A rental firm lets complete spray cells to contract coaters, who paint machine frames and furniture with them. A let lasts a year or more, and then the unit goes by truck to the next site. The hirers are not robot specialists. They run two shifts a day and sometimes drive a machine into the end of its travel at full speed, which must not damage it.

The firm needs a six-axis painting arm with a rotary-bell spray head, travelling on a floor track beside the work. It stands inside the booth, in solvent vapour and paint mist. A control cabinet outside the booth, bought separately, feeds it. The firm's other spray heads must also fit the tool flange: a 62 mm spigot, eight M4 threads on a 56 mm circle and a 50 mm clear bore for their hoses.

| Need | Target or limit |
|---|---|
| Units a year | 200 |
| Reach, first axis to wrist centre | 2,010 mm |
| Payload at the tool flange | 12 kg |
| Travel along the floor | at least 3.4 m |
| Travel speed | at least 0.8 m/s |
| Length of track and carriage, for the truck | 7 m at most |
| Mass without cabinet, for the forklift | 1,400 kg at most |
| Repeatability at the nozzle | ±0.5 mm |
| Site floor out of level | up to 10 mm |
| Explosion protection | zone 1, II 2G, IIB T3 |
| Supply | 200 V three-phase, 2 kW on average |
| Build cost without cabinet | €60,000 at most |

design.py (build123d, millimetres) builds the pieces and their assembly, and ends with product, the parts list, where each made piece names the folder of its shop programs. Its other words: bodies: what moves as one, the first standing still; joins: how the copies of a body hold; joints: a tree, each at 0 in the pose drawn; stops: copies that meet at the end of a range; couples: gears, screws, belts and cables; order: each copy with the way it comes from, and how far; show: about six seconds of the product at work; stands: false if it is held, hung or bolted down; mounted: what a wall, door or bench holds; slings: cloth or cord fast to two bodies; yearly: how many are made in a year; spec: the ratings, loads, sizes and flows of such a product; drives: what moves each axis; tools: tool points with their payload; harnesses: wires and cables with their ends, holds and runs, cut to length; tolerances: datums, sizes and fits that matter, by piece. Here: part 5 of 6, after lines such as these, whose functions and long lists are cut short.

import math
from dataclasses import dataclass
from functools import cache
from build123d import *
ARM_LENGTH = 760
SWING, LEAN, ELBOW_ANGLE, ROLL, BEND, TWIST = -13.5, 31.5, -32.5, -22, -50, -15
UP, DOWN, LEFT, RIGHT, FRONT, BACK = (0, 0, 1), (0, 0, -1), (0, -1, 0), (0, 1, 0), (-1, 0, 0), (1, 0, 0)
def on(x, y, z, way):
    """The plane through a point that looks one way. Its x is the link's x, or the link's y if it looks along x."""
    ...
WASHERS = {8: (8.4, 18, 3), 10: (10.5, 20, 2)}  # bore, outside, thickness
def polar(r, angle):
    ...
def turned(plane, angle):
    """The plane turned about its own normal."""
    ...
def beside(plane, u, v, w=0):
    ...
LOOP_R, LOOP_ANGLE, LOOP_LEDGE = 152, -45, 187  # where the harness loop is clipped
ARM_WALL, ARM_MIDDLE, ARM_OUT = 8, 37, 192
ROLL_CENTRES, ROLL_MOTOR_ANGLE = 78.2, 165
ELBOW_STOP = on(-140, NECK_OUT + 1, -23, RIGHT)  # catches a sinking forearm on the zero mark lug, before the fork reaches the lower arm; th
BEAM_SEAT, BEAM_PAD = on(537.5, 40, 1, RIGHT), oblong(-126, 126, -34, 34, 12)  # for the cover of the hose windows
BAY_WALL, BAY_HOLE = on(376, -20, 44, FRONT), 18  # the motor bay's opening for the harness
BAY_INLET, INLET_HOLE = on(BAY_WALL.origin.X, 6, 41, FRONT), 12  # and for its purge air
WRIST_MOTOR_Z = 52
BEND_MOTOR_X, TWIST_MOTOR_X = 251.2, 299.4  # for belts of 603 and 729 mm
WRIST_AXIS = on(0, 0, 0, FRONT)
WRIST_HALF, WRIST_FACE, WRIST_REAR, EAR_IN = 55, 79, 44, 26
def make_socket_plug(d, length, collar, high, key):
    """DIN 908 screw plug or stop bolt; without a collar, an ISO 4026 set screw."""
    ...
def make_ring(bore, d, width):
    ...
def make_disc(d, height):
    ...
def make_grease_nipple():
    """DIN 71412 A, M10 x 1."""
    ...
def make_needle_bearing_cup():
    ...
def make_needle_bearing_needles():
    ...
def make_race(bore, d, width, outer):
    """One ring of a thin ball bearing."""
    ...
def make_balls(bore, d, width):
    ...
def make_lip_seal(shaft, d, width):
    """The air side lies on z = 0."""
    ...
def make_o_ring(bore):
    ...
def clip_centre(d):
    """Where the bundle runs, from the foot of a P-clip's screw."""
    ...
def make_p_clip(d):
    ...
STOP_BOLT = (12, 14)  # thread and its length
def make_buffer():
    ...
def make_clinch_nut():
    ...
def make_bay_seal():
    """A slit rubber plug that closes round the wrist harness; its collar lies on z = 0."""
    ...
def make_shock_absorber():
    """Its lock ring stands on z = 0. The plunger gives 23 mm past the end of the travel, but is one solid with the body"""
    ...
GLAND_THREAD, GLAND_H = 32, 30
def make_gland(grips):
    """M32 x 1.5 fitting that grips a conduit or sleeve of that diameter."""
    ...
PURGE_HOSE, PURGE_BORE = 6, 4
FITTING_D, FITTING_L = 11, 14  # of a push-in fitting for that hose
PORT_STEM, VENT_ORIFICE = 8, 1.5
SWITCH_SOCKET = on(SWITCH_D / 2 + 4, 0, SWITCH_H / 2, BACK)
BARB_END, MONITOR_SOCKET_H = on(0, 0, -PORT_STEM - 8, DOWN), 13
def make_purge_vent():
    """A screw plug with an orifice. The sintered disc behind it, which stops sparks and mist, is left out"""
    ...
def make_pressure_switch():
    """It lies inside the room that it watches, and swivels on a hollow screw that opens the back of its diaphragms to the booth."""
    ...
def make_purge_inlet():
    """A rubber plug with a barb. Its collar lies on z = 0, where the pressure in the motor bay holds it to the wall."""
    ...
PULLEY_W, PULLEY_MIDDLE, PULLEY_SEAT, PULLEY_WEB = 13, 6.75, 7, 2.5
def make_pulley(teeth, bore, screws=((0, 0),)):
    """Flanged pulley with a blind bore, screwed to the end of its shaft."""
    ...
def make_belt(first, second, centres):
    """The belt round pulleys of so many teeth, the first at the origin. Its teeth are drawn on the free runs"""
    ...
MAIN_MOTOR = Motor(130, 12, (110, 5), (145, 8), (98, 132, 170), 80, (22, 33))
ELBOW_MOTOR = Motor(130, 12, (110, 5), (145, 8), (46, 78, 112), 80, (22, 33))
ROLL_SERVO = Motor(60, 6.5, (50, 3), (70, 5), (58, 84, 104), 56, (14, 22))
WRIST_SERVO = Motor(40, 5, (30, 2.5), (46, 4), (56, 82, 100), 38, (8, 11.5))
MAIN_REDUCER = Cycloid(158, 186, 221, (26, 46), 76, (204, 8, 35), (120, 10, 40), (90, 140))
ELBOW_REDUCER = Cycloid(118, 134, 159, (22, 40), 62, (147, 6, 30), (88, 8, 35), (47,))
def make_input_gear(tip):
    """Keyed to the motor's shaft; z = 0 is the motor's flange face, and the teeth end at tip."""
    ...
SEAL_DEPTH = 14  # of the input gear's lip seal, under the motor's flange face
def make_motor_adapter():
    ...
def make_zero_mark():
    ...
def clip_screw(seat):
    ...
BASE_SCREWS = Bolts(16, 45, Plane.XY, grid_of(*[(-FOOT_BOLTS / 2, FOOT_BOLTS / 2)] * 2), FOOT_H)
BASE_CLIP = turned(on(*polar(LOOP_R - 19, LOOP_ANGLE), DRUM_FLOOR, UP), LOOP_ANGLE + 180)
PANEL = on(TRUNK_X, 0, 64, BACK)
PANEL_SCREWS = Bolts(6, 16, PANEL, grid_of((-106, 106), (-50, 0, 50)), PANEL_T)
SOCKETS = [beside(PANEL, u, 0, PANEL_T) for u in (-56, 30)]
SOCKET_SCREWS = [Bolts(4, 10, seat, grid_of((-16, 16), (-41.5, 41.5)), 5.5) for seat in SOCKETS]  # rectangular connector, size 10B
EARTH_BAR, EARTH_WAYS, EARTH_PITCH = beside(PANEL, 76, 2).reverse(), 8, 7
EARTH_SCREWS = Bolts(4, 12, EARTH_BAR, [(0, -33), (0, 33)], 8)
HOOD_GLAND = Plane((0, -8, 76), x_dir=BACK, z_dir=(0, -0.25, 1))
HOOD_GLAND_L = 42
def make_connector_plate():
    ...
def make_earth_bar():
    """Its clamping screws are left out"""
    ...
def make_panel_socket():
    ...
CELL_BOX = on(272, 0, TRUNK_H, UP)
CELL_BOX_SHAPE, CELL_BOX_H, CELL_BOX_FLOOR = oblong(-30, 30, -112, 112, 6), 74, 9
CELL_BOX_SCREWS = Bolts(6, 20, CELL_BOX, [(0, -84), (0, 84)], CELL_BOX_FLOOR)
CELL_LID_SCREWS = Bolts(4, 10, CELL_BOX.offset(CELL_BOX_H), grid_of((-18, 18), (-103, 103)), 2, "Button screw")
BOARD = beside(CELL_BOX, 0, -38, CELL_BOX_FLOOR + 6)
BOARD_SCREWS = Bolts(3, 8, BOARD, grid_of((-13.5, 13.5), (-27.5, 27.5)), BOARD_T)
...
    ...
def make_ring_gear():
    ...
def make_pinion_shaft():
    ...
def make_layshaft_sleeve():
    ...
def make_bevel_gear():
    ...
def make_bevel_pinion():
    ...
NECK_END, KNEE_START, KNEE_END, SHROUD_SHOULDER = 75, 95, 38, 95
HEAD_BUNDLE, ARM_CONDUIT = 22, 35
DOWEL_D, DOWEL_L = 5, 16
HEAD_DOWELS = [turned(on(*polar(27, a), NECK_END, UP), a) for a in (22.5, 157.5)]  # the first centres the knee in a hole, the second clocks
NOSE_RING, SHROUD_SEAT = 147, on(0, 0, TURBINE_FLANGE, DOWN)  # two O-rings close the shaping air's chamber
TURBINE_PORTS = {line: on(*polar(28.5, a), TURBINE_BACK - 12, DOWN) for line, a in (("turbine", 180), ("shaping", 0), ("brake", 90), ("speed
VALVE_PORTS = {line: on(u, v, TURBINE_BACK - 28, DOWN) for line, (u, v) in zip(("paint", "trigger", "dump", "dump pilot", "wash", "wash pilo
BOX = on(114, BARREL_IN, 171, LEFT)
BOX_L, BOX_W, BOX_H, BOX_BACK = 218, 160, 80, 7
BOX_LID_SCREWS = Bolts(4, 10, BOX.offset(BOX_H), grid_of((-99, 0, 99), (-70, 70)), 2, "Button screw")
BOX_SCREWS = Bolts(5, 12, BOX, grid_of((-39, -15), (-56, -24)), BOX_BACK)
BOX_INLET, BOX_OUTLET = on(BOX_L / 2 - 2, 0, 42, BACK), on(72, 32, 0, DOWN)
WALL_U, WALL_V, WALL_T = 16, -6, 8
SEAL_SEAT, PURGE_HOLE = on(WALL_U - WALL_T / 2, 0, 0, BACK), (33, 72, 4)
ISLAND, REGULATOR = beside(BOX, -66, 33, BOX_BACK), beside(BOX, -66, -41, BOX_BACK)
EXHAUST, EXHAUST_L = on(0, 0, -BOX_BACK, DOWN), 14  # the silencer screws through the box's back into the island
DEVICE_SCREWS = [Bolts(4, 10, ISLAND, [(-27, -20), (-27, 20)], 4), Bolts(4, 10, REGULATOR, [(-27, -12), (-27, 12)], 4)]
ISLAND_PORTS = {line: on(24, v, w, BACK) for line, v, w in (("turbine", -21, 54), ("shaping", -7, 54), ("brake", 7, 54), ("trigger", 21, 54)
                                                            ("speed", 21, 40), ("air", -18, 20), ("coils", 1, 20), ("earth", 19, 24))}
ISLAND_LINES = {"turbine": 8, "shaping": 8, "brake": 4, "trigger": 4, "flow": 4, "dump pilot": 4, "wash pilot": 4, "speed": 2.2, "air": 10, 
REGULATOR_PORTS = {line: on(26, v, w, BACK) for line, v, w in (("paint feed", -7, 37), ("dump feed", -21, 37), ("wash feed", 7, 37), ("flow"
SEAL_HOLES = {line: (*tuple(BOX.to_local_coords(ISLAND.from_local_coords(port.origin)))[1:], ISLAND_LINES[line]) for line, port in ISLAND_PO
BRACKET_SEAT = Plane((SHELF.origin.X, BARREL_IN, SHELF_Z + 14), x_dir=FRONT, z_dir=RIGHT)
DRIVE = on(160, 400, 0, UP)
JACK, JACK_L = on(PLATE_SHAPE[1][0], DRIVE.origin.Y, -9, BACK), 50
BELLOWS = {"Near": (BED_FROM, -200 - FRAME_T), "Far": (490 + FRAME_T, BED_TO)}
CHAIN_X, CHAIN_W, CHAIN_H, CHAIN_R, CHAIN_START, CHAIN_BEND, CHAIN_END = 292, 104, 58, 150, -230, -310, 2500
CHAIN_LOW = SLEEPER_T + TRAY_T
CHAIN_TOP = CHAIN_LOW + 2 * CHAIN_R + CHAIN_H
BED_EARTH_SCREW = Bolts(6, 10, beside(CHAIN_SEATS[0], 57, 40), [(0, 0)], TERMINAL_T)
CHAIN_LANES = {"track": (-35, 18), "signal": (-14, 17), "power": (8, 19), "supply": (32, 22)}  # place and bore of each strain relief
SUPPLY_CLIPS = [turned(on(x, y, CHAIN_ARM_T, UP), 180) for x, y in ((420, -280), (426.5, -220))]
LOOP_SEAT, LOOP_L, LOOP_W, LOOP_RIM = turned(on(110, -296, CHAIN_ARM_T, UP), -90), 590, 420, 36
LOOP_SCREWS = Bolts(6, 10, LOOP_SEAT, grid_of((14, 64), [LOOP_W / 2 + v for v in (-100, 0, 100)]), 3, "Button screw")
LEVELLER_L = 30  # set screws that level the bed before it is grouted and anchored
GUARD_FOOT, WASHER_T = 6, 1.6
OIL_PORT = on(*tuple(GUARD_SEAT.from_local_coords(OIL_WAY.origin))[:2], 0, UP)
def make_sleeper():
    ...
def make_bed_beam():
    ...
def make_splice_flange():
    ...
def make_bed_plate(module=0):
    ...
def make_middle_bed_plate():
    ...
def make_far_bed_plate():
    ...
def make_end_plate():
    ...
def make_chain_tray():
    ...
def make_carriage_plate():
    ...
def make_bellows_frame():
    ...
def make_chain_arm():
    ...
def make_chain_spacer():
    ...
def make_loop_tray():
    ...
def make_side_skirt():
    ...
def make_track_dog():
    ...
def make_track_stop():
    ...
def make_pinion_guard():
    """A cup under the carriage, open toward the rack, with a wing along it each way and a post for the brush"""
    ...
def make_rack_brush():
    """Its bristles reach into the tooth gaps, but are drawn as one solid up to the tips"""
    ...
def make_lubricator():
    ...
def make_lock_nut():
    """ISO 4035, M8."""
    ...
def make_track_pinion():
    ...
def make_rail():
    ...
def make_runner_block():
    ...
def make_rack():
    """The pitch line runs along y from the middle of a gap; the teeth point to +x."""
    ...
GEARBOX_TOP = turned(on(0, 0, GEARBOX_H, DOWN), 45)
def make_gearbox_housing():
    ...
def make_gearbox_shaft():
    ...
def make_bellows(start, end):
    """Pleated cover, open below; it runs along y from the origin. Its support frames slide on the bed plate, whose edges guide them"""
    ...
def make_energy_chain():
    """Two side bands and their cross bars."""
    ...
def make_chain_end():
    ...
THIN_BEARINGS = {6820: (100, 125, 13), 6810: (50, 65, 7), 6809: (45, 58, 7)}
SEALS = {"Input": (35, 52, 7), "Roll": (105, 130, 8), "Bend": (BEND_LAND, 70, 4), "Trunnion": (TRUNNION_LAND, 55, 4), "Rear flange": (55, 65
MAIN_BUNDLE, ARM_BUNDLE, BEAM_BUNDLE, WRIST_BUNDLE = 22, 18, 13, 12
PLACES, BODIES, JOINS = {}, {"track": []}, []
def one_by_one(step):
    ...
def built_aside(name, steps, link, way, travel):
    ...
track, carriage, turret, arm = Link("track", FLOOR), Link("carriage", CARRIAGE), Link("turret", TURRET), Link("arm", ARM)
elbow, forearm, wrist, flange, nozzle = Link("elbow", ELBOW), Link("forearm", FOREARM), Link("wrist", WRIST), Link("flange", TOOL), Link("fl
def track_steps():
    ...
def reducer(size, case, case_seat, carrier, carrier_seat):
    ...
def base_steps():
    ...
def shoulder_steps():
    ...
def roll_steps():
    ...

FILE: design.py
def elbow_steps():
    unit = [elbow.step(reducer("Elbow", elbow, ELBOW_SEAT, arm, on(0, ELBOW_Y, ARM_LENGTH, LEFT)), RIGHT, 40), elbow.o_ring(131, ELBOW_SEAT.offset(ELBOW_REDUCER.o_ring_z)), arm.face_ring(47, ELBOW_CARRIER_SCREWS.plane.reverse())]
    steps = [elbow.fit("Elbow housing"), *built_aside("elbow reducer", unit, elbow, RIGHT, 110), elbow.screw(ELBOW_CASE_SCREWS), elbow.pressed("Input seal", ELBOW_MOTOR_SEAT.offset(SEAL_DEPTH - 7), "Elbow housing-1", LEFT),
             *elbow.geared_servo("Elbow", "Elbow input gear", ELBOW_MOTOR_SEAT, "elbow rotor"), *roll_steps(),
             *elbow.bolt("User plate", USER_SEAT, USER_SCREWS), elbow.fit("Blanking plug", USER_SEAT.offset(USER_PLATE.thickness), 12), *(elbow.fit("Screw plug", port, 12) for port in USER_PORTS + ELBOW_PORTS),
             *elbow.bolt("Neck cover", NECK_SEAT, NECK_SCREWS, 10), elbow.fit("Stop bolt", ELBOW_STOP, 20), *elbow.clip(ARM_BUNDLE, ELBOW_CLIP), *elbow.clip(ARM_BUNDLE, BARREL_CLIP),
             *(step for seat in ELBOW_MARKS for step in elbow.mark(seat))]
    return [*built_aside("elbow", steps, elbow, LEFT, 100), arm.washers(ELBOW_CARRIER_SCREWS), arm.screw(ELBOW_CARRIER_SCREWS), *arm.bolt("Hub cap", HUB_CAP_SEAT, HUB_CAP_SCREWS)]


def wrist_steps():
    JOINS.append(["Needle cup-1", "Wrist body-1", "press"])
    return [wrist.fit("Wrist body"), wrist.step([wrist.put(name, LAY_AXIS.offset(LAY_BEARINGS[1])) for name in ("Needle cup", "Needles")], FRONT, 40),
            wrist.bearing(698, LAY_AXIS.offset(LAY_BEARINGS[0]), "Wrist body-1", "layshaft", "Pinion shaft-1", BACK, 70), wrist.fit("Layshaft sleeve", LAY_AXIS, 70, BACK),
            wrist.fit("Set screw", LAY_SET_SCREW.offset(LAY_OFFSET + SLEEVE_GROOVE / 2 + 3 - TRUNNION_FOOT), 8),
            wrist.bearing(6810, BEND_SIDE.offset(EAR_BEARING), "Wrist body-1", "forearm", None, RIGHT),
            wrist.pressed("Bend seal", BEND_SIDE.offset(WRIST_HALF).reverse(), "Wrist body-1", RIGHT)]


def flange_steps():
    """With the wrist body in the fork: the bevel gear goes in through the cheek's bore."""
    lay, nose = wrist.within(LAY_AXIS, "layshaft"), wrist.within(WRIST_AXIS, "flange")
    JOINS.append(["Ring gear-1", "Tool flange-1", "press"])
    spindle = [nose.fit("Tool flange", turned(Plane.XY, TWIST)), wrist.bearing("RB6013", WRIST_AXIS.offset(FLANGE_BEARING), None, "flange", "Tool flange-1", BACK, 45), nose.fit("Ring gear", way=DOWN)]
    return [{"put": [lay.put("Bevel gear")], "path": [wrist.way((9, 0, 0)), wrist.way((0, -80, 0))]},
            lay.fit("Pinion shaft", travel=75), lay.screw(LAY_SCREW, travel=60), wrist.pressed("End cover", LAY_AXIS.offset(LAY_CAP), "Wrist body-1", BACK),
            wrist.pressed("Rear flange seal", WRIST_AXIS.offset(REAR_SEAL), "Wrist body-1", FRONT) | {"travel": 30}, wrist.fit("Eccentric ring", ECCENTRIC_SEAT),
            *built_aside("tool flange", spindle, wrist, FRONT, 40), *wrist.bolt("Flange housing", WRIST_AXIS, NOSE_SCREWS),
            wrist.pressed("Front flange seal", WRIST_AXIS.offset(FRONT_SEAL + 6).reverse(), "Flange housing-1", FRONT), *(wrist.fit("Screw plug", port, 12) for port in WRIST_PORTS)]


def forearm_steps():
    right, cup, bend, twist = forearm.within(BEND_SIDE), wrist.within(BEND_SIDE), forearm.within(BEND_SIDE, "bend input"), wrist.within(TWIST_SIDE, "twist input")
    seal = {"put": [forearm.put("Bay seal", BAY_WALL)], "path": [forearm.way((-80, 0, 0)), forearm.way((0, -90, 0))]}
    inlet = {"put": [forearm.put("Purge inlet", BAY_INLET)], "path": [forearm.way((-80, 0, 0)), forearm.way((0, 100, 0))]}
    JOINS.extend([copy, "Forearm-1", "press"] for copy in seal["put"] + inlet["put"])
    steps = [forearm.fit("Forearm"), seal, inlet, *(forearm.fit("Purge vent", port, 20) for port in VENT_PORTS), forearm.fit("Screw plug", PLUGGED_PORT, 20), forearm.fit("Pressure switch", SWITCH_PORT, 20), *forearm.mark(FOREARM_MARK),
             *forearm.clip(BEAM_BUNDLE, WRIST_CLIP, 120), *built_aside("wrist", wrist_steps(), forearm, FRONT, 130),
             right.fit("Bend housing"), *cup.bolt("Flexspline", Plane.XY, CUP_SCREWS, 45), *right.bolt("Circular spline", Plane.XY, SPLINE_SCREWS)]
    shaft = [bend.fit("Bend shaft"), wrist.bearing(688, BEND_SIDE.offset(CUP_FOOT - 5), None, "bend input", "Bend shaft-1", LEFT), bend.fit("Wave generator"),
             right.bearing(688, Plane.XY.offset(68), None, "bend input", "Bend shaft-1", UP)]
    inner, outer = (wrist.bearing(698, TWIST_SIDE.offset(z), "Trunnion-1", "twist input", "Bevel pinion-1", LEFT, 30) for z in PINION_BEARINGS)
    trunnion = [wrist.fit("Trunnion", TWIST_SIDE), *built_aside("bevel pinion", [twist.fit("Bevel pinion"), inner], wrist, RIGHT, 40), outer,
                forearm.bearing(6809, TWIST_SIDE.offset(TRUNNION_BEARING), None, "wrist", "Trunnion-1", LEFT)]
    steps += [*built_aside("bend shaft", shaft, forearm, RIGHT, 50), right.fit("Bearing support"), forearm.screw(HOUSING_SCREWS), *bend.pulley(BEND_TEETH[1], PULLEY_FACE), *flange_steps(),
              forearm.pressed("Trunnion seal", TRUNNION_SEAL, "Forearm-1", LEFT) | {"travel": 30}, *built_aside("trunnion", trunnion, forearm, LEFT, 40), wrist.screw(TRUNNION_SCREWS),
              forearm.fit("Shim", SHIM_SEAT), *forearm.bolt("Bearing retainer", RETAINER_SCREWS.plane, RETAINER_SCREWS), *twist.pulley(TWIST_TEETH[1], PULLEY_FACE)]
    for joint, seat, screws, side, teeth in zip(("bend", "twist"), WRIST_MOTOR_SEATS, PLATE_SCREWS, (BEND_SIDE, TWIST_SIDE), (BEND_TEETH, TWIST_TEETH)):
        motor = [forearm.fit("Wrist motor plate", seat), forearm.step(forearm.servo("Wrist", seat, f"{joint} rotor"), -seat.z_dir, 20), forearm.screw(WRIST_SERVO.screws(seat, 10)),
                 *forearm.within(seat, f"{joint} rotor").pulley(teeth[0], PULLEY_FACE - PLATE_SEAT)]
        aim = side.to_local_coords(seat.origin)
        steps += [*built_aside(f"{joint} motor", motor, forearm, seat.z_dir, 120), forearm.belt(f"{joint.title()} belt", turned(side.offset(PULLEY_FACE + PULLEY_MIDDLE), math.degrees(math.atan2(aim.Y, aim.X)))), forearm.screw(screws)]
    return [*built_aside("forearm", steps, forearm, FRONT, 40), *forearm.screw_from_side(FOREARM_SCREWS, 100)]


def cover_steps():
    panel = [carriage.fit("Connector plate", PANEL), *carriage.bolt("Earth bar", EARTH_BAR, EARTH_SCREWS), *(step for seat, screws in zip(SOCKETS, SOCKET_SCREWS) for step in carriage.bolt("Panel socket", seat, screws))]
    cover = [arm.fit("Arm cover", ARM_COVER_SEAT), *(arm.pressed("Clinch nut", seat.offset(-ARM_COVER.thickness).reverse(), "Arm cover-1", LEFT) for seat in CONDUIT_CLIPS)]
    x, _, z = clip_centre(CELL_D)
    cell = [carriage.fit(f"P-clip {CELL_D}", CELL_CLIP), carriage.within(CELL_CLIP).fit("Battery", on(x, -CELL_L / 2, z, RIGHT))]
    JOINS.append(["Battery-1", f"P-clip {CELL_D}-1", "clamp"])
    return [*carriage.bolt("Battery box", CELL_BOX, CELL_BOX_SCREWS, 90), *carriage.bolt("Battery board", BOARD, BOARD_SCREWS, 70), *built_aside("battery", cell, carriage, UP, 70), carriage.screw(clip_screw(CELL_CLIP), travel=90),
            *(carriage.within(CELL_BOX).fit(name, port, 20) for name, port in zip(("Screw plug", "Monitor socket", "Purge union"), AIR_PORTS)), *carriage.bolt("Port plate", PORT_SEAT, PORT_SCREWS, 20),
            *built_aside("connector plate", panel, carriage, BACK, 40), carriage.screw(PANEL_SCREWS), *carriage.bolt("Battery lid", CELL_BOX.offset(CELL_BOX_H), CELL_LID_SCREWS, 10),
            turret.fit("Deck cover", DECK_TOP, 80, BACK), {"put": [turret.put("Deck insert", DECK_TOP)], "path": [turret.way(move) for move in ((-10, 0, 0), (0, 0, 2 * DECK_T), (0, -150, 0))]},
            turret.screw(DECK_SCREWS, INSERT_SCREWS, travel=20), turret.fit("Grommet", beside(DECK_TOP, *HOOD_HOLE, DECK_T), 10),
            *turret.bolt("Lead hood", HOOD, HOOD_SCREWS, 60), turret.fit("Lifting bracket", LIFT_SEAT, 60, UP), *one_by_one(turret.screw(LIFT_SCREWS)),
            *built_aside("arm cover", cover, arm, RIGHT, 40), arm.screw(ARM_COVER_SCREWS), *forearm.bolt("Left cover", COVER_SEATS[0], COVER_SCREWS[0]), *forearm.bolt("Right cover", COVER_SEATS[1], COVER_SCREWS[1])]


def paint_steps():
    box = elbow.within(BOX)
    JOINS.append(["Wall seal-1", "Valve box-1", "glue"])
    JOINS.extend([[f"Thread ring-{k}", "Head knee-1", "glue"] for k in (1, 2)] + [[f"Dowel-{k}", "Head adapter-1", "press"] for k in (1, 2)])
    neck = [flange.fit("Head adapter"), flange.dowel("Head adapter-1", TOOL_DOWEL), *(flange.fit("Dowel", seat.offset(-DOWEL_L / 2)) for seat in HEAD_DOWELS), flange.fit("Union nut", travel=100, way=DOWN)]
    knee = [flange.fit("Head knee"), flange.fit("Thread ring", Plane.XY.offset(NECK_END), way=DOWN), nozzle.fit("Thread ring", Plane.XY.offset(KNEE_END))]
    bell = nozzle.within(Plane.XY, "bell")
    turbine = [nozzle.step([nozzle.put("Turbine housing"), bell.put("Turbine rotor")], UP, 40), nozzle.fit("Needle valve", way=DOWN), nozzle.face_ring(76, SHROUD_SEAT), nozzle.o_ring(49, Plane.XY.offset(NOSE_RING))]
    return [*(carriage.fit("Plug hood", seat) for seat in SOCKETS), carriage.fit("Lubricator", OIL_PORT, 12), *carriage.bolt("Loop tray", LOOP_SEAT, LOOP_SCREWS),
            *carriage.clip(ARM_CONDUIT, SUPPLY_CLIPS[0]), *carriage.clip(MAIN_BUNDLE, SUPPLY_CLIPS[1]),
            *(turret.fit("Standoff", plane) for plane in STAY_SCREWS.planes(-STANDOFF_H)), *turret.bolt("Conduit stay", STAY_SCREWS.plane, STAY_SCREWS), *turret.clip(ARM_CONDUIT, STAY_CLIP),
            *(step for seat in CONDUIT_CLIPS for step in arm.clip(ARM_CONDUIT, seat)),
            *elbow.bolt("Valve box bracket", BRACKET_SEAT, SHELF_SCREWS, 10), *elbow.bolt("Valve box", BOX, BOX_SCREWS), box.fit(f"Gland {ARM_CONDUIT}", BOX_INLET, 12), box.fit(f"Gland {HEAD_BUNDLE}", BOX_OUTLET, 12),
            box.fit("Wall seal", SEAL_SEAT, 70, UP), *elbow.bolt("Valve island", ISLAND, DEVICE_SCREWS[0], 80), elbow.within(ISLAND).fit("Silencer", EXHAUST, 20), *elbow.bolt("Paint regulator", REGULATOR, DEVICE_SCREWS[1], 80),
            *forearm.clip(HEAD_BUNDLE, HOSE_CLIP, 100), *built_aside("head adapter", neck, flange, UP, 20), flange.screw(TOOL_SCREWS),
            *built_aside("head knee", knee, flange, UP, 30), *built_aside("turbine", turbine, nozzle, UP, 40),
            nozzle.fit("Coupling ring", travel=140), bell.fit("Bell cup"), nozzle.fit("Air shroud", travel=120), *elbow.bolt("Valve box lid", BOX.offset(BOX_H), BOX_LID_SCREWS),
            *forearm.bolt("Beam cover", BEAM_SEAT, BEAM_SCREWS, 10)]


ORDER = [*track_steps(), *built_aside("robot", base_steps() + shoulder_steps() + elbow_steps() + forearm_steps() + cover_steps(), carriage, UP, 60), *carriage.screw_from_side(BASE_SCREWS, 130), *paint_steps()]

# ---------------------------------------------------------------- wiring
# Supply rails, all from the controller's cabinet, which fuses each of them, and whose two-channel stop circuit cuts the drives and drops the brakes:
#   200 V three-phase from one amplifier for each motor: track, swing and shoulder 12.5 A (27 A peak, but 18 for the track, which keeps its push under 5 kN), elbow 6 A (17), roll 1.6 A (6), bend and twist 1.3 A (4.5)
#   24 V brake outputs: 0.5 A for each large motor and 0.3 A for each small one; 24 V valve outputs, 7 x 0.05 A; 24 V for the fibre amplifier, whose pulses close the bell's speed loop.
#     A pressure switch on the air supply keeps the valve island's 24 V off until its purge has run for a minute
#   5 V encoder supply, 0.15 A each, with a screened serial pair back to the amplifier; the track encoder's battery is in the cabinet, on a third pair.
#     The supply pairs are thicker than the others: with 10 m more to the cabinet the farthest encoder loses 0.19 V
#   3.6 V from the battery board in the base keeps the turn counts of the six arm encoders, 20 uA each
#   Two switch amplifiers, Ex ib, 8 V and 8 mA, read the two channels of the pressure switch in the forearm: Track leads, monitor socket, Arm harness
# Purge for zone 1: the cabinet stands outside the booth, and its purge controller sends 6 l/min of clean air, at 150 mbar at most, through the track, swing, shoulder, elbow and roll motors in turn
#   and on into the wrist's motor bay, which the vents hold at 11 mbar. The pressure switch there, at the end of the line, thus proves the flow through all of them. Until both its channels have been
#   closed for 15 minutes, and as soon as one opens, the stop circuit cuts all poles of the 200 V, 24 V and 5 V rails and the data pairs. Only the switch and battery circuits stay live. They are
#   intrinsically safe (the track encoder's battery has a barrier), and their wires in the arm are proof to 2 kV. Outside the castings all wires lie in closed, solvent-proof sleeves.
#   The conduit is of dissipative plastic, and its metal gland earths it
# Arm motors: Power cable, first panel socket (swing, shoulder and elbow on its 40 A contacts), Arm harness. Arm encoders and brakes: Signal cable, second panel socket, Arm harness.
# Track motor, brake and encoder: Track leads. Valve island, 6 bar air, paint, solvent and dump: Supply. Turbine, shaping air and needle valve: Head hoses. Paint flow: Pilot hose.
# Earth: the leading contact of each socket, the earth bar, and a core from it to each motor; Bed earth to the track; a core through the valve island to the turbine.
MOTOR_WIRES = {"swing": ("AWG12", 12.5), "shoulder": ("AWG12", 12.5), "elbow": ("AWG18", 6), "roll": ("AWG22", 1.6), "bend": ("AWG22", 1.3), "twist": ("AWG22", 1.3)}
CABLE_CORES = {"AWG12": 4, "AWG18": 1, "AWG22": 0.5}  # mm2 of the same lines in the power cable
POWER_CORES = {"U": "red", "V": "white", "W": "black", "PE": "green-yellow", "BK+": "brown", "BK-": "blue"}
ENCODER_CORES = {"5V": "red", "0V": "black", "DATA+": "blue", "DATA-": "white"}
ENCODER_CABLES = [(0.14, 4.4), (0.25, 4.6), (0.34, 4.8)]  # mm2 of the 5 V pair and size across: to the turret, the elbow and the wrist; each loses 0.08 V
BATTERY_CORES = {"BAT": "orange", "GND": "grey"}
INSERTS = {"power": {"by": "heavy-duty 21", "amps": 40, "keyed": "coding pins"}, "signal": {"by": "heavy-duty 42", "amps": 10, "keyed": "coding pins"}}
AIR_HOSE, PAINT_HOSE = "PU air hose", "antistatic PTFE paint hose"
SAFE_WIRE = "AWG26 PTFE 600 V flex"  # of the intrinsically safe circuits
MONITOR_CORES = {"purge A+": "brown", "purge A-": "white", "purge B+": "blue", "purge B-": "black"}
PURGED_MOTORS = {"track": (carriage.within(DRIVE).within(GEARBOX_TOP), MAIN_MOTOR, "Main", 1), "swing": (turret.within(SWING_MOTOR), MAIN_MOTOR, "Main", 2), "shoulder": (turret.within(SHOULDER_MOTOR), MAIN_MOTOR, "Main", 3),
                 "elbow": (elbow.within(ELBOW_MOTOR_SEAT), ELBOW_MOTOR, "Elbow", 1), "roll": (elbow.within(ROLL_MOTOR_SEAT), ROLL_SERVO, "Roll", 1)}


def plug(link, seat, copy, by, leaves=None, **more):
    exit_way = {"exit": link.way(leaves)} if leaves else {}
    return {"on": copy, "by": by, "at": link.point(*seat.origin), "out": link.way(seat.z_dir), "row": link.way(seat.y_dir), **exit_way, **more}


def motor_plugs(joint, link, seat, motor, size, number, leaves=None, **more):
    power, encoder = motor.sockets()
    link, mark = link.within(seat), f"a sleeve marked {joint}"
    # Plugs in the open are sealed ones; the wrist motors' lie in the closed motor bay
    kinds = ("M23 6", "M12 8") if motor.large else ("M12 power 6", "M12 8") if motor.square > 40 else ("Micro-Fit 2x3", "JST PA 6")
    return {f"{joint} power": plug(link, power, f"{size} {'brake' if motor.square > 40 else 'encoder'}-{number}", kinds[0], leaves, keyed=mark, **more),
            f"{joint} encoder": plug(link, encoder, f"{size} encoder-{number}", kinds[1], leaves, keyed=mark, **more)}


def purge_ends(*names):
    """Each name is a motor's joint and "inlet" or "outlet"."""
    ends = {}
    for joint, (link, motor, size, number) in PURGED_MOTORS.items():
        for port, part, corner in zip(("inlet", "outlet"), ("stator", "encoder"), motor.elbows()):
            ends[f"{joint} {port}"] = plug(link, corner.offset(FITTING_L), f"{size} {part}-{number}", "fitting")
    return {name: ends[name] for name in names}


def earth_ring(link, screw, leaves):
    return {"on": f"Cap screw M{screw.d}x{screw.length}-1", "by": f"ring M{screw.d}", "at": link.point(*screw.plane.origin), "out": link.way(leaves), "row": link.way(screw.plane.z_dir)}


def clipped(link, seat, d, number):
    return {"by": f"P-clip {d}-{number}", "at": link.within(seat).point(*clip_centre(d)), "along": link.way(seat.y_dir)}


def glanded(link, seat, d):
    return {"by": f"Gland {d}-1", "at": link.within(seat).point(0, 0, GLAND_H - 9), "along": link.way(seat.z_dir)}


def breakout(link, at, along):
    return {"at": link.point(*at), "along": link.way(Vector(along).normalized())}


def walled(line):
    """Where a line of the valve island passes the wall seal."""
    return {"by": "Wall seal-1", **breakout(elbow.within(BOX), (WALL_U, *SEAL_HOLES[line][:2]), BACK)}


def to_wall(line, end, plug_length=0):
    return [end, WALL_U - BOX.to_local_coords(ISLAND.from_local_coords(ISLAND_PORTS[line].origin)).X - plug_length, f"{line} wall"]


def led(link, *points):
    return [link.point(*point) for point in points]


def covered(cover, *via):
    return {"via": list(via), "cover": cover}


def hose(kind, d, start, end):
    return {"kind": kind, "d": d, "from": start, "to": end}


def purge_hose(start, end):
    return hose(f"black antistatic {AIR_HOSE}", PURGE_HOSE, start, end)


def purge_link(first, second, length):
    """A hose of its own from one motor to the next."""
    ends = f"{first} outlet", f"{second} inlet"
    return {"name": f"{second.title()} purge hose", "after": "@connector plate", "ends": purge_ends(*ends), "runs": [[ends[0], length, ends[1]]], "cables": [purge_hose(*ends)]}


def through_chain(name, lane, ends, holds, runs, cables):
    """A harness of the carriage: it goes on from its hold "moving" through the energy chain, and out to the cabinet."""
    x = CHAIN_X + CHAIN_LANES[lane][0]
    low, high = CHAIN_LOW + CHAIN_H / 2, CHAIN_TOP - CHAIN_H / 2
    length = round(CHAIN_START + CHAIN_END - 2 * CHAIN_BEND + 30 + math.pi * CHAIN_R)
    return {"name": name, "ends": ends | {"cabinet": {"by": "open", "at": [x, CHAIN_END + 135, low], "out": list(LEFT)}},
            "holds": holds | {"moving": {"by": "Chain end-2", "at": [x, CHAIN_START + 15, high], "along": list(LEFT)}, "fixed": {"by": "Chain end-1", "at": [x, CHAIN_END + 15, low], "along": list(LEFT)}},
            "runs": [*runs, {"via": ["moving", length, [x, CHAIN_BEND, high], [x, CHAIN_BEND - CHAIN_R, low + CHAIN_R], [x, CHAIN_BEND, low], "fixed"], "chain": True}, ["fixed", 120, "cabinet"]], "cables": cables}


def power_cores(joint, size, amps):
    """Net, pin, size, colour and current of a motor's six wires."""
    return [(net if net == "PE" else f"{joint} {net}", k + 1, size if k < 4 or joint == "roll" else "AWG24", colour, (amps, amps, amps, 0, 0.5, 0.5)[k]) for k, (net, colour) in enumerate(POWER_CORES.items())]


def encoder_cores(joint, supply, first=0):
    """supply: mm2 of the 5 V pair."""
    return [[f"{joint} {net}", str(first + k + 1), str(k + 1), f"{colour} {supply} mm2" if k < 2 else colour, 0.15] for k, (net, colour) in enumerate(ENCODER_CORES.items())]

def arm_harness():
    ends = {name: plug(carriage, seat.offset(-14).reverse(), "Connector plate-1", **INSERTS[name], drawn=f"Panel socket-{k + 1}") for k, (name, seat) in enumerate(zip(INSERTS, SOCKETS))}
    ends["earth"] = plug(carriage, EARTH_BAR.offset(EARTH_SCREWS.grip), "Earth bar-1", "ferrule", pitch=EARTH_PITCH)
    ends |= {"battery": {"board": "Battery board-1", "ref": "J3"}, **motor_plugs("swing", turret, SWING_MOTOR, MAIN_MOTOR, "Main", 2, RIGHT), **motor_plugs("shoulder", turret, SHOULDER_MOTOR, MAIN_MOTOR, "Main", 3, RIGHT),
             **motor_plugs("elbow", elbow, ELBOW_MOTOR_SEAT, ELBOW_MOTOR, "Elbow", 1, RIGHT, fitted_in_place=True), **motor_plugs("roll", elbow, ROLL_MOTOR_SEAT, ROLL_SERVO, "Roll", 1, FRONT, fitted_in_place=True),
             **motor_plugs("bend", forearm, WRIST_MOTOR_SEATS[0], WRIST_SERVO, "Wrist", 1), **motor_plugs("twist", forearm, WRIST_MOTOR_SEATS[1], WRIST_SERVO, "Wrist", 2)}
    box = carriage.within(CELL_BOX)
    ends |= {"union": plug(box.within(PURGE_PORT), BARB_END, "Purge union-1", "fitting"), "monitor": plug(box.within(MONITOR_PORT), on(0, 0, -PORT_STEM, DOWN), "Monitor socket-1", "solder", pitch=1.8),
             "switch": plug(forearm.within(SWITCH_PORT), turned(SWITCH_SOCKET, 90), "Pressure switch-1", "JST PH 4"), **purge_ends("swing inlet", "shoulder outlet", "elbow inlet", "roll outlet"),
             "bay inlet": plug(forearm.within(BAY_INLET), BARB_END, "Purge inlet-1", "fitting")}
    holds = {"box": breakout(carriage, LEAD_HOLE.offset(-12).origin, DOWN), "trunk": breakout(carriage, (172, -36, 50), (-1, -1, -0.2)), "base": clipped(carriage, BASE_CLIP, MAIN_BUNDLE, 1), "turret": clipped(turret, TURRET_CLIP, MAIN_BUNDLE, 2),
             "chamber": breakout(turret, (155, -38, 225), (0.3, 1, 0.4)), "motors": breakout(turret, (0, -112, 335), (-1, -0.4, 0.6)), "deck": glanded(turret, DECK_GLAND, ARM_BUNDLE),
             "arm low": clipped(arm, HARNESS_CLIPS[0], ARM_BUNDLE, 1), "arm high": clipped(arm, HARNESS_CLIPS[1], ARM_BUNDLE, 2), "elbow": clipped(elbow, ELBOW_CLIP, ARM_BUNDLE, 3),
             "barrel": clipped(elbow, BARREL_CLIP, ARM_BUNDLE, 4), "tube": breakout(elbow, (-70, -14, 207), (-1, 0, 0.2)) | {"body": elbow.body}, "beam": clipped(forearm, WRIST_CLIP, BEAM_BUNDLE, 1),
             "bay": {"by": "Bay seal-1", **breakout(forearm, BAY_WALL.offset(-2.5).origin, FRONT)}}
    loop = [(*polar(LOOP_R - 8, LOOP_ANGLE - a), z) for a, z in ((35, 36), (70, 36), (100, 40), (122, 66), (132, 116), (122, 168), (100, 196), (70, 200), (35, 200))]
    runs = [["power", 130, "trunk"], ["signal", 150, "trunk"], ["earth", 200, *led(carriage, (235, 55, 62)), "trunk"], covered("sleeve", "box", 150, *led(carriage, (240, 0, 80)), "trunk"), ["trunk", 105, "base"],
            covered("sleeve", "battery", 125, *led(carriage, (272, -25, 180), (272, 5, 160)), "box"), ["monitor", 55, "box"], ["union", 110, *led(carriage, (262, 45, 168), (268, 14, 152)), "box"],
            covered("spiral", "base", 780, *led(carriage, *loop), "turret"), ["turret", 105, "chamber"],
            covered("sleeve", "chamber", 400, *led(turret, (168, 0, 256), (140, -66, 264), (*HOOD_HOLE, 292), (80, -85, 318)), "motors"),
            *(covered("sleeve", "motors", length, end) for end, length in (("swing power", 120), ("swing encoder", 155), ("shoulder power", 180), ("shoulder encoder", 205))),
            ["motors", 145, *led(turret, (-55, -105, 345), (-45, -70, 325)), "swing inlet"], ["motors", 195, "shoulder outlet"],
            covered("grey sleeve", "chamber", 350, *led(turret, (150, 40, 235), (100, 125, 232), (35, 168, 240)), "deck"),
            covered("grey sleeve", "deck", 620, *led(turret, (0, 185, 400), (-80, 240, 500)), *led(arm, (ARM_MIDDLE, 200, 130)), "arm low"), covered("grey sleeve", "arm low", 265, "arm high"),
            covered("grey sleeve", "arm high", 640, *led(arm, (ARM_MIDDLE, 186, 630), (10, 210, 740)), *led(elbow, (-130, 190, 40), (-230, 135, 110)), "elbow"),
            covered("sleeve", "elbow", 270, *led(elbow, (-60, 70, 125)), "barrel"),
            *(covered("sleeve", "barrel", length, *led(elbow, (-40, -60, 112), (-80, -110, 85)), f"elbow {kind}") for kind, length in (("power", 215), ("encoder", 235))),
            *(covered("sleeve", "barrel", length, f"roll {kind}") for kind, length in (("power", 68), ("encoder", 70))),
            ["barrel", 185, *led(elbow, (-40, -55, 110), (-64, -81, 70)), "elbow inlet"], ["roll outlet", 100, "tube"], covered("sleeve", "barrel", 150, *led(elbow, (-20, -25, 140), (-42, -16, 196)), "tube"),
            covered("sleeve", "tube", 595, *led(elbow, (-110, -12, 210), (-340, -8, 214)), *led(forearm, (690, -4, 16), (600, -10, 32)), "beam"), covered("sleeve", "beam", 100, "bay"),
            *(["bay", length, *led(forearm, (325, -40, 80), (280, -48, 78)), f"bend {kind}"] for kind, length in (("power", 155), ("encoder", 180))),
            *(["bay", length, *led(forearm, (335, 40, 56)), f"twist {kind}"] for kind, length in (("power", 105), ("encoder", 145))),
            ["beam", 95, "bay inlet"], ["bay", 175, *led(forearm, (340, 20, 40), (316, 62, 40), (308, 77, 18)), "switch"]]
    wires, cables = [["PE", f"{name}.PE", f"earth.{k + 1}", "AWG12 flex green-yellow"] for k, name in enumerate(INSERTS)], []
    for k, (joint, rating) in enumerate(MOTOR_WIRES.items()):
        sources = [*(f"power.{3 * k + pin}" for pin in (1, 2, 3)), f"earth.{k + 3}", *(f"signal.{24 + 2 * k + pin}" for pin in (1, 2))]
        wires += [[net, source, f"{joint} power.{pin}", f"{size} {'PTFE 600 V ' if size == 'AWG22' else ''}flex {colour}", amps] for source, (net, pin, size, colour, amps) in zip(sources, power_cores(joint, *rating))]
        wires += [[net, f"battery.{2 * k + pin}", f"{joint} encoder.{4 + pin}", f"{SAFE_WIRE} {colour}", 0.001] for pin, (net, colour) in enumerate(BATTERY_CORES.items(), 1)]
        supply, d = ENCODER_CABLES[k // 2]
        cables.append({"kind": f"4x0.14 screened robot cable, twisted pairs, one of them {supply}", "d": d, "from": "signal", "to": f"{joint} encoder", "cores": encoder_cores(joint, supply, 4 * k)})
    wires += [[net, f"monitor.{pin}", f"switch.{pin}", f"{SAFE_WIRE} {colour}", 0.008] for pin, (net, colour) in enumerate(MONITOR_CORES.items(), 1)]
    # The hose from the shoulder motor turns toward the elbow in a push-in elbow at the branch in the turret
    cables += [purge_hose("union", "swing inlet"), purge_hose("shoulder outlet", "elbow inlet"), purge_hose("roll outlet", "bay inlet")]
    return {"name": "Arm harness", "after": "@connector plate", "ends": ends, "holds": holds, "runs": runs, "wires": wires, "cables": cables}


def cabinet_cores(lane):
    """Each core joins like pins of the hood and the cabinet."""
    cores = [("PE", "PE", f"green-yellow {4 if lane == 'power' else 1.5} mm2", 0)]
    for k, (joint, rating) in enumerate(MOTOR_WIRES.items()):
        wires = power_cores(joint, *rating)
        if lane == "power":
            cores += [(net, 3 * k + pin, f"{colour} {CABLE_CORES[size]} mm2", amps) for net, pin, size, colour, amps in wires[:3]]
        else:
            cores += [(net, pin, colour, amps) for net, pin, _, colour, amps in encoder_cores(joint, 0.75, 4 * k)] + [(net, 20 + 2 * k + pin, colour, amps) for net, pin, _, colour, amps in wires[4:]]
    return [[net, str(pin), str(pin), colour, amps] for net, pin, colour, amps in cores]


def cabinet_cable(name, lane, number, kind, length, *points):
    hood = plug(carriage.within(SOCKETS[number - 1]), HOOD_GLAND.offset(HOOD_GLAND_L), f"Panel socket-{number}", **INSERTS[lane], drawn=f"Plug hood-{number}")
    cable = {"kind": kind, "d": CHAIN_LANES[lane][1], "from": "hood", "to": "cabinet", "cores": cabinet_cores(lane)}
    return through_chain(name, lane, {"hood": hood}, {}, [["hood", length, *led(carriage, *points), "moving"]], [cable])


def track_leads():
    ends = motor_plugs("track", carriage.within(DRIVE), GEARBOX_TOP, MAIN_MOTOR, "Main", 1)
    box = carriage.within(CELL_BOX)
    ends |= purge_ends("track inlet", "track outlet") | {"union": plug(box, PURGE_PORT.offset(FITTING_L), "Purge union-1", "fitting"), "monitor": plug(box, MONITOR_PORT.offset(MONITOR_SOCKET_H), "Monitor socket-1", "M8 4")}
    runs = [["track power", 225, "tied"], ["track encoder", 290, "tied"], covered("sleeve", "tied", 660, *led(carriage, (300, 240, 50), (275, 160, -45), (260, 0, -57)), "moving"),
            ["track inlet", 240, *led(carriage, (185, 305, 294), (270, 262, 275)), "tied"], ["track outlet", 340, *led(carriage, (160, 305, 415), (275, 260, 320)), "tied"],
            ["tied", 275, *led(carriage, (320, 220, 135), (355, 110, 150)), "union"], ["tied", 360, *led(carriage, (320, 215, 255), (385, 60, 190)), "monitor"]]
    battery = [[f"track {net}", str(10 + pin), str(4 + pin), colour, 0.001] for pin, (net, colour) in enumerate(BATTERY_CORES.items(), 1)]
    cables = [{"kind": "6x2.5 screened robot cable", "d": 11.5, "from": "cabinet", "to": "track power", "cores": [[net, str(pin), str(pin), colour, amps] for net, pin, _, colour, amps in power_cores("track", *MOTOR_WIRES["swing"])]},
              {"kind": "6x0.14 screened robot cable, twisted pairs, one of them 0.5", "d": 6, "from": "cabinet", "to": "track encoder", "cores": encoder_cores("track", 0.5, 6) + battery},
              {"kind": "4x0.14 screened robot cable, intrinsically safe", "d": 4.4, "from": "cabinet", "to": "monitor", "cores": [[net, str(12 + pin), str(pin), colour, 0.008] for pin, (net, colour) in enumerate(MONITOR_CORES.items(), 1)]},
              purge_hose("cabinet", "track inlet"), purge_hose("track outlet", "union")]
    return through_chain("Track leads", "track", ends, {"tied": breakout(carriage, (305, 255, 200), DOWN)}, runs, cables)


def supply_hoses():
    box, island, regulator, conduit = elbow.within(BOX), elbow.within(ISLAND), elbow.within(REGULATOR), "conduit 26"
    feeds = {"paint feed": 8, "wash feed": 6, "dump feed": 6}
    ends = {"air": plug(island, ISLAND_PORTS["air"], "Valve island-1", "fitting"), "coils": plug(island, ISLAND_PORTS["coils"], "Valve island-1", "M12 12", fitted_in_place=True)}
    ends |= {line: plug(regulator, REGULATOR_PORTS[line], "Paint regulator-1", "fitting") for line in feeds}
    holds = {"edge": clipped(carriage, SUPPLY_CLIPS[1], MAIN_BUNDLE, 3), "carriage": clipped(carriage, SUPPLY_CLIPS[0], ARM_CONDUIT, 1), "turret": clipped(turret, STAY_CLIP, ARM_CONDUIT, 2),
             "arm low": clipped(arm, CONDUIT_CLIPS[0], ARM_CONDUIT, 3), "arm high": clipped(arm, CONDUIT_CLIPS[1], ARM_CONDUIT, 4), "box": glanded(box, BOX_INLET, ARM_CONDUIT),
             "air wall": walled("air"), "coils wall": walled("coils")}
    runs = [covered("spiral", "moving", 280, *led(carriage, (385, -120, -15)), "edge"), covered("spiral", "edge", 60, "carriage"),
            covered(conduit, "carriage", 1700, *led(carriage, (460, -450, 30), (470, -700, 30), (335, -820, 30), (200, -680, 30), (205, -320, 45), (160, -203, 170)), "turret"),
            covered(conduit, "turret", 1000, *led(turret, (180, -90, 520), (115, 30, 540), (40, 190, 500), (-40, 290, 540), (-50, 250, 650)), "arm low"), covered(conduit, "arm low", 60, "arm high"),
            covered(conduit, "arm high", 1110, *led(elbow, (-30, 230, -195), (130, 190, -100), (245, 50, 0), (320, -60, 110)), "box"),
            ["box", 116, "air wall"], ["box", 123, "coils wall"], to_wall("air", "air"), to_wall("coils", "coils", 40), *(["box", 190, *led(box, (20, -40, 30)), line] for line in feeds)]
    cores = {"turbine": "brown", "valve 0V": "blue", "shaping": "white", "flow": "green", "trigger": "pink", "dump": "yellow", "wash": "black", "brake": "grey", "amplifier 24V": "red", "speed": "violet", "amplifier 0V": "orange", "PE": "green-yellow"}
    coils = [[net, str(pin), str(pin), colour, 0.35] for pin, (net, colour) in enumerate(cores.items(), 1)]
    cables = [hose(AIR_HOSE, ISLAND_LINES["air"], "cabinet", "air"), *(hose(PAINT_HOSE, d, "cabinet", line) for line, d in feeds.items()), {"kind": "12x0.25 screened robot cable", "d": ISLAND_LINES["coils"], "from": "cabinet", "to": "coils", "cores": coils}]
    return through_chain("Supply", "supply", ends, holds, runs, cables) | {"after": "Paint regulator-1"}


def head_hoses():
    """The lines are not bound, and each hose ends in a swivel fitting. They take the roll between the box and the clip in the beam. From there they lie loose and greased in a wide braid
    that ends free in the head's bore: it bends with the wrist but doesn't turn with the head, so they share the twist over all its length."""
    box, island, regulator = elbow.within(BOX), elbow.within(ISLAND), elbow.within(REGULATOR)
    air, fluids = {line: ISLAND_LINES[line] for line in ("turbine", "shaping", "brake", "trigger", "dump pilot", "wash pilot")}, {"paint": 6, "dump": 6, "wash": 4}
    lines, ends = dict.fromkeys([*air, *fluids, "speed"], "fitting") | {"earth": "spade 4.8"}, {}
    for line, by in lines.items():
        ends[f"{line} out"] = plug(regulator, REGULATOR_PORTS[line], "Paint regulator-1", by) if line in fluids else plug(island, ISLAND_PORTS[line], "Valve island-1", by, fitted_in_place=True)
        ends[f"{line} in"] = plug(nozzle, VALVE_PORTS[line], "Needle valve-1", by) if line in VALVE_PORTS else plug(nozzle, TURBINE_PORTS[line], "Turbine housing-1", by)
    holds = {"box": glanded(box, BOX_OUTLET, HEAD_BUNDLE), "beam": clipped(forearm, HOSE_CLIP, HEAD_BUNDLE, 4), "head": breakout(flange, (0, 0, 62), UP) | {"body": flange.body}}
    past_wall = {"turbine": 120, "shaping": 113, "brake": 115, "trigger": 120, "dump pilot": 105, "wash pilot": 105, "speed": 105, "earth": 90}
    holds |= {f"{line} wall": walled(line) for line in past_wall}
    runs = [*([f"{line} out", 215, *led(box, (25, -35, 50)), "box"] for line in fluids),
            *(run for line, length in past_wall.items() for run in (to_wall(line, f"{line} out", 12 * (line == "earth")), [f"{line} wall", length, "box"])),
            covered("braid", "box", 730, *led(elbow, (140, 45, 210), (0, 32, 208), (-110, 0, 195), (-340, 0, 192)), "beam"),
            covered("braid", "beam", 960, *led(forearm, (465, -4, -14), (280, 0, -6), (200, 0, 18), (120, 0, 95), (55, 0, 130), (8, 0, 65)), *led(wrist, (-50, 0, 0)), "head"),
            *(["head", {"speed": 196, "earth": 172, "dump pilot": 166}.get(line, 170 if line in VALVE_PORTS else 190), f"{line} in"] for line in lines)]
    cables = [hose(kind, d, f"{line} out", f"{line} in") for kind, sizes in ((AIR_HOSE, air), (PAINT_HOSE, fluids), ("plastic fibre", {"speed": ISLAND_LINES["speed"]})) for line, d in sizes.items()]
    return {"name": "Head hoses", "after": "@head knee", "ends": ends, "holds": holds, "runs": runs, "cables": cables, "wires": [["PE", "earth out.1", "earth in.1", "AWG20 flex green-yellow"]]}


def pilot_hose():
    ends = {"island": plug(elbow.within(ISLAND), ISLAND_PORTS["flow"], "Valve island-1", "fitting"), "regulator": plug(elbow.within(REGULATOR), REGULATOR_PORTS["flow"], "Paint regulator-1", "fitting")}
    runs = [to_wall("flow", "island"), ["flow wall", 150, *led(elbow.within(BOX), (48, -6, 46)), "regulator"]]
    return {"name": "Pilot hose", "after": "Paint regulator-1", "ends": ends, "holds": {"flow wall": walled("flow")}, "runs": runs, "cables": [hose(AIR_HOSE, ISLAND_LINES["flow"], "island", "regulator")]}


def battery_lead():
    x, _, z = clip_centre(CELL_D)
    return {"name": "Battery lead", "after": "@battery", "ends": {"cell": plug(carriage.within(CELL_CLIP), on(x, -CELL_L / 2, z, LEFT), "Battery-1", "lead"), "board": {"board": "Battery board-1", "ref": "J1"}},
            "runs": [["cell", 55, "board"]], "wires": [["CELL1", "cell.1", "board.1", "AWG26 red", 0.001], ["GND", "cell.2", "board.2", "AWG26 black", 0.001]]}


def bed_earth():
    ends = {"bed": earth_ring(track, BED_EARTH_SCREW, RIGHT), "cabinet": {"by": "open", "at": list(beside(BED_EARTH_SCREW.plane, 0, 130, 10).origin), "out": list(LEFT)}}
    return {"name": "Bed earth", "ends": ends, "runs": [["bed", 122, "cabinet"]], "wires": [["PE", "bed.1", "cabinet.1", "6 mm2 green-yellow"]]}


HARNESSES = [arm_harness(), battery_lead(), bed_earth(), cabinet_cable("Power cable", "power", 1, "19x0.5 screened chain cable with seven cores of 4 and three of 1", 950, (540, 10, 10), (530, 160, -20), (410, 220, -50), (310, 110, -57)),
             cabinet_cable("Signal cable", "signal", 2, "37x0.25 screened chain cable, twisted pairs, six of them 0.75", 990, (515, 110, 35), (490, 260, 10), (370, 300, -30), (285, 160, -57)), track_leads(), supply_hoses(), pilot_hose(), head_hoses(),
             purge_link("swing", "shoulder", 73), purge_link("elbow", "roll", 165)]


def copies(name, piece):
    return [place * piece for place in PLACES[name]]


if __name__ == "__main__":
    assembly = Compound(children=[
        *copies("Chain tray", make_chain_tray()),  # Chain tray
        *copies("Clinch nut", make_clinch_nut()),  # Clinch nut
        *copies("Sleeper", make_sleeper()),  # Sleeper
        *copies("Bed beam", make_bed_beam()),  # Bed beam
        *copies("Splice flange", make_splice_flange()),  # Splice flange
        *copies("Bed plate", make_bed_plate()),  # Bed plate
        *copies("Middle bed plate", make_middle_bed_plate()),  # Middle bed plate
        *copies("Far bed plate", make_far_bed_plate()),  # Far bed plate
        *copies("End plate", make_end_plate()),  # End plate
        *copies("Levelling screw", make_socket_plug(16, LEVELLER_L, 0, 0, 8)),  # Levelling screw
        *copies("Rail", make_rail()),  # Rail
        *copies("Runner block", make_runner_block()),  # Runner block
        *copies("Rack", make_rack()),  # Rack
        *copies("Track stop", make_track_stop()),  # Track stop
        *copies("Shock absorber", make_shock_absorber()),  # Shock absorber
        *copies("Carriage plate", make_carriage_plate()),  # Carriage plate
        *copies("Track dog", make_track_dog()),  # Track dog
        *copies("Pinion guard", make_pinion_guard()),  # Pinion guard
        *copies("Washer", make_ring(6.4, 18, WASHER_T)),  # Washer
        *copies("Washer M8", make_ring(*WASHERS[8])),  # Washer M8
        *copies("Washer M10", make_ring(*WASHERS[10])),  # Washer M10
        *copies("Chain arm", make_chain_arm()),  # Chain arm
        *copies("Chain spacer", make_chain_spacer()),  # Chain spacer
        *copies("Loop tray", make_loop_tray()),  # Loop tray
        *copies("Side skirt", make_side_skirt()),  # Side skirt
        *copies("Rack brush", make_rack_brush()),  # Rack brush
        *copies("Lubricator", make_lubricator()),  # Lubricator
        *copies("Jack screw", make_socket_plug(8, JACK_L, 0, 0, 4)),  # Jack screw
        *copies("Lock nut", make_lock_nut()),  # Lock nut
        *copies("Energy chain", make_energy_chain()),  # Energy chain
        *copies("Chain end", make_chain_end()),  # Chain end
        *copies("Gearbox housing", make_gearbox_housing()),  # Gearbox housing
        *copies("Gearbox shaft", make_gearbox_shaft()),  # Gearbox shaft
        *copies("Track pinion", make_track_pinion()),  # Track pinion
        *copies("Main stator", MAIN_MOTOR.stator()),  # Main stator
        *copies("Main brake", MAIN_MOTOR.brake()),  # Main brake
        *copies("Main encoder", MAIN_MOTOR.encoder()),  # Main encoder
        *copies("Main rotor", MAIN_MOTOR.rotor()),  # Main rotor
        *copies("Gearbox sun gear", make_input_gear(GEAR_TIPS["Gearbox sun gear"])),  # Gearbox sun gear
        *copies("Bellows frame", make_bellows_frame()),  # Bellows frame
        *copies("Near bellows", make_bellows(*BELLOWS["Near"])),  # Near bellows
        *copies("Far bellows", make_bellows(*BELLOWS["Far"])),  # Far bellows
        *copies("Base", make_base()),  # Base
        *copies("Screw plug", make_socket_plug(10, 8, 14, 3, 5)),  # Screw plug
        *copies("P-clip 22", make_p_clip(22)),  # P-clip 22
        *copies("Buffer", make_buffer()),  # Buffer
        *copies("Main reducer case", MAIN_REDUCER.case(ADAPTER_TAPS)),  # Main reducer case
        *copies("Main reducer carrier", MAIN_REDUCER.carrier()),  # Main reducer carrier
        *copies("O-ring 183", make_o_ring(183)),  # O-ring 183
        *copies("O-ring 90", make_o_ring(90)),  # O-ring 90
        *copies("Motor adapter", make_motor_adapter()),  # Motor adapter
        *copies("Input seal", make_lip_seal(*SEALS["Input"])),  # Input seal
        *copies("O-ring 155", make_o_ring(155)),  # O-ring 155
        *copies("Main input gear", make_input_gear(GEAR_TIPS["Main input gear"])),  # Main input gear
        *copies("Turret", make_turret()),  # Turret
        *copies("Stop pin", make_stop_pin()),  # Stop pin
        *copies("Labyrinth ring", make_labyrinth_ring()),  # Labyrinth ring
        *copies("Gland 18", make_gland(18)),  # Gland 18
        *copies("Stop bolt", make_socket_plug(*STOP_BOLT, 22, 20, 10)),  # Stop bolt
        *copies("Zero mark", make_zero_mark()),  # Zero mark
        *copies("O-ring 140", make_o_ring(140)),  # O-ring 140
        *copies("Lower arm", make_lower_arm()),  # Lower arm
        *copies("Shoulder input gear", make_input_gear(GEAR_TIPS["Shoulder input gear"])),  # Shoulder input gear
        *copies("P-clip 18", make_p_clip(18)),  # P-clip 18
        *copies("Elbow reducer case", ELBOW_REDUCER.case()),  # Elbow reducer case
        *copies("Elbow reducer carrier", ELBOW_REDUCER.carrier()),  # Elbow reducer carrier
        *copies("O-ring 131", make_o_ring(131)),  # O-ring 131
        *copies("O-ring 47", make_o_ring(47)),  # O-ring 47
        *copies("Elbow housing", make_elbow_housing()),  # Elbow housing
        *copies("Elbow stator", ELBOW_MOTOR.stator()),  # Elbow stator
        *copies("Elbow brake", ELBOW_MOTOR.brake()),  # Elbow brake
        *copies("Elbow encoder", ELBOW_MOTOR.encoder()),  # Elbow encoder
        *copies("Elbow rotor", ELBOW_MOTOR.rotor()),  # Elbow rotor
        *copies("Elbow input gear", make_input_gear(GEAR_TIPS["Elbow input gear"])),  # Elbow input gear
        *copies("Roll shaft", make_roll_shaft()),  # Roll shaft
        *copies("Roll seal", make_lip_seal(*SEALS["Roll"])),  # Roll seal
        *copies("Bearing 6820 outer", make_race(*THIN_BEARINGS[6820], outer=True)),  # Bearing 6820 outer
        *copies("Bearing 6820 inner", make_race(*THIN_BEARINGS[6820], outer=False)),  # Bearing 6820 inner
        *copies("Bearing 6820 balls", make_balls(*THIN_BEARINGS[6820])),  # Bearing 6820 balls
        *copies("Roll motor plate", make_roll_motor_plate()),  # Roll motor plate
        *copies("Roll stator", ROLL_SERVO.stator()),  # Roll stator
        *copies("Roll brake", ROLL_SERVO.brake()),  # Roll brake
        *copies("Roll encoder", ROLL_SERVO.encoder()),  # Roll encoder
        *copies("Roll rotor", ROLL_SERVO.rotor()),  # Roll rotor
        *copies("Pulley 50", make_pulley(50, 14)),  # Pulley 50
        *copies("Roll reducer case", ROLL_CASE.part()),  # Roll reducer case
        *copies("Roll reducer output", ROLL_RING.part()),  # Roll reducer output
        *copies("Roll wave generator", ROLL_GENERATOR.part()),  # Roll wave generator
        *copies("Pulley 80", make_pulley(80, 66, ROLL_PULLEY_SCREWS.spots)),  # Pulley 80
        *copies("Roll motor bridge", make_roll_motor_bridge()),  # Roll motor bridge
        *copies("Belt cover", make_belt_cover()),  # Belt cover
        *copies("Roll belt", make_belt(*ROLL_TEETH[::-1], ROLL_CENTRES)),  # Roll belt
        *copies("Guide tube", make_guide_tube()),  # Guide tube
        *copies("Guide collar", make_guide_collar()),  # Guide collar
        *copies("Guide bush", make_guide_bush()),  # Guide bush
        *copies("Grease nipple", make_grease_nipple()),  # Grease nipple
        *copies("User plate", make_user_plate()),  # User plate
        *copies("Blanking plug", make_socket_plug(20, 8, 25, 4, 10)),  # Blanking plug
        *copies("Neck cover", make_neck_cover()),  # Neck cover
        *copies("Hub cap", make_hub_cap()),  # Hub cap
        *copies("Forearm", make_forearm()),  # Forearm
        *copies("Beam cover", make_beam_cover()),  # Beam cover
        *copies("Bay seal", make_bay_seal()),  # Bay seal
        *copies("Purge inlet", make_purge_inlet()),  # Purge inlet
        *copies("Purge vent", make_purge_vent()),  # Purge vent
        *copies("Pressure switch", make_pressure_switch()),  # Pressure switch
        *copies("P-clip 13", make_p_clip(13)),  # P-clip 13
        *copies("Tool flange", make_tool_flange()),  # Tool flange
        *copies("Bearing RB6013 outer", make_ring(74.3, 90, 13)),  # Bearing RB6013 outer
        *copies("Bearing RB6013 inner", make_ring(60, 74.2, 13)),  # Bearing RB6013 inner
        *copies("Ring gear", make_ring_gear()),  # Ring gear
        *copies("Wrist body", make_wrist_body()),  # Wrist body
        *copies("Needle cup", make_needle_bearing_cup()),  # Needle cup
        *copies("Needles", make_needle_bearing_needles()),  # Needles
        *copies("Bearing 698 outer", make_ring(11.6, 19, 6)),  # Bearing 698 outer
        *copies("Bearing 698 inner", make_ring(8, 11.5, 6)),  # Bearing 698 inner
        *copies("Layshaft sleeve", make_layshaft_sleeve()),  # Layshaft sleeve
        *copies("Set screw", make_socket_plug(3, 3, 0, 0, 1.5)),  # Set screw
        *copies("Pinion shaft", make_pinion_shaft()),  # Pinion shaft
        *copies("Bevel gear", make_bevel_gear()),  # Bevel gear
        *copies("End cover", make_disc(END_COVER_D, 4)),  # End cover
        *copies("Rear flange seal", make_lip_seal(*SEALS["Rear flange"])),  # Rear flange seal
        *copies("Eccentric ring", make_eccentric_ring()),  # Eccentric ring
        *copies("Flange housing", make_flange_housing()),  # Flange housing
        *copies("Front flange seal", make_lip_seal(*SEALS["Front flange"])),  # Front flange seal
        *copies("Bearing 688 outer", make_ring(10.7, 16, 5)),  # Bearing 688 outer
        *copies("Bearing 688 inner", make_ring(8, 10.6, 5)),  # Bearing 688 inner
        *copies("Bearing 6810 outer", make_race(*THIN_BEARINGS[6810], outer=True)),  # Bearing 6810 outer
        *copies("Bearing 6810 inner", make_race(*THIN_BEARINGS[6810], outer=False)),  # Bearing 6810 inner
        *copies("Bearing 6810 balls", make_balls(*THIN_BEARINGS[6810])),  # Bearing 6810 balls
        *copies("Bend seal", make_lip_seal(*SEALS["Bend"])),  # Bend seal
        *copies("Bend housing", make_bend_housing()),  # Bend housing
        *copies("Flexspline", FLEXSPLINE.part()),  # Flexspline
        *copies("Circular spline", CIRCULAR_SPLINE.part()),  # Circular spline
        *copies("Bend shaft", make_bend_shaft()),  # Bend shaft
        *copies("Wave generator", make_wave_generator()),  # Wave generator
        *copies("Bearing support", make_bearing_support()),  # Bearing support
        *copies("Trunnion", make_trunnion()),  # Trunnion
        *copies("Bevel pinion", make_bevel_pinion()),  # Bevel pinion
        *copies("Bearing 6809 outer", make_race(*THIN_BEARINGS[6809], outer=True)),  # Bearing 6809 outer
        *copies("Bearing 6809 inner", make_race(*THIN_BEARINGS[6809], outer=False)),  # Bearing 6809 inner

        *copies("Bearing 6809 balls", make_balls(*THIN_BEARINGS[6809])),  # Bearing 6809 balls
        *copies("Pulley 30", make_pulley(30, 8)),  # Pulley 30
        *copies("Trunnion seal", make_lip_seal(*SEALS["Trunnion"])),  # Trunnion seal
        *copies("Shim", make_ring(53, 57.8, SHIM_T)),  # Shim
        *copies("Bearing retainer", make_bearing_retainer()),  # Bearing retainer
        *copies("Pulley 60", make_pulley(60, 8)),  # Pulley 60
        *copies("Wrist motor plate", make_wrist_motor_plate()),  # Wrist motor plate
        *copies("Wrist stator", WRIST_SERVO.stator()),  # Wrist stator
        *copies("Wrist brake", WRIST_SERVO.brake()),  # Wrist brake
        *copies("Wrist encoder", WRIST_SERVO.encoder()),  # Wrist encoder
        *copies("Wrist rotor", WRIST_SERVO.rotor()),  # Wrist rotor
        *copies("Bend belt", make_belt(*BEND_TEETH[::-1], math.hypot(BEND_MOTOR_X, WRIST_MOTOR_Z))),  # Bend belt
        *copies("Pulley 20", make_pulley(20, 8)),  # Pulley 20
        *copies("Twist belt", make_belt(*TWIST_TEETH[::-1], math.hypot(TWIST_MOTOR_X, WRIST_MOTOR_Z))),  # Twist belt
        *copies("Connector plate", make_connector_plate()),  # Connector plate
        *copies("Earth bar", make_earth_bar()),  # Earth bar
        *copies("Panel socket", make_panel_socket()),  # Panel socket
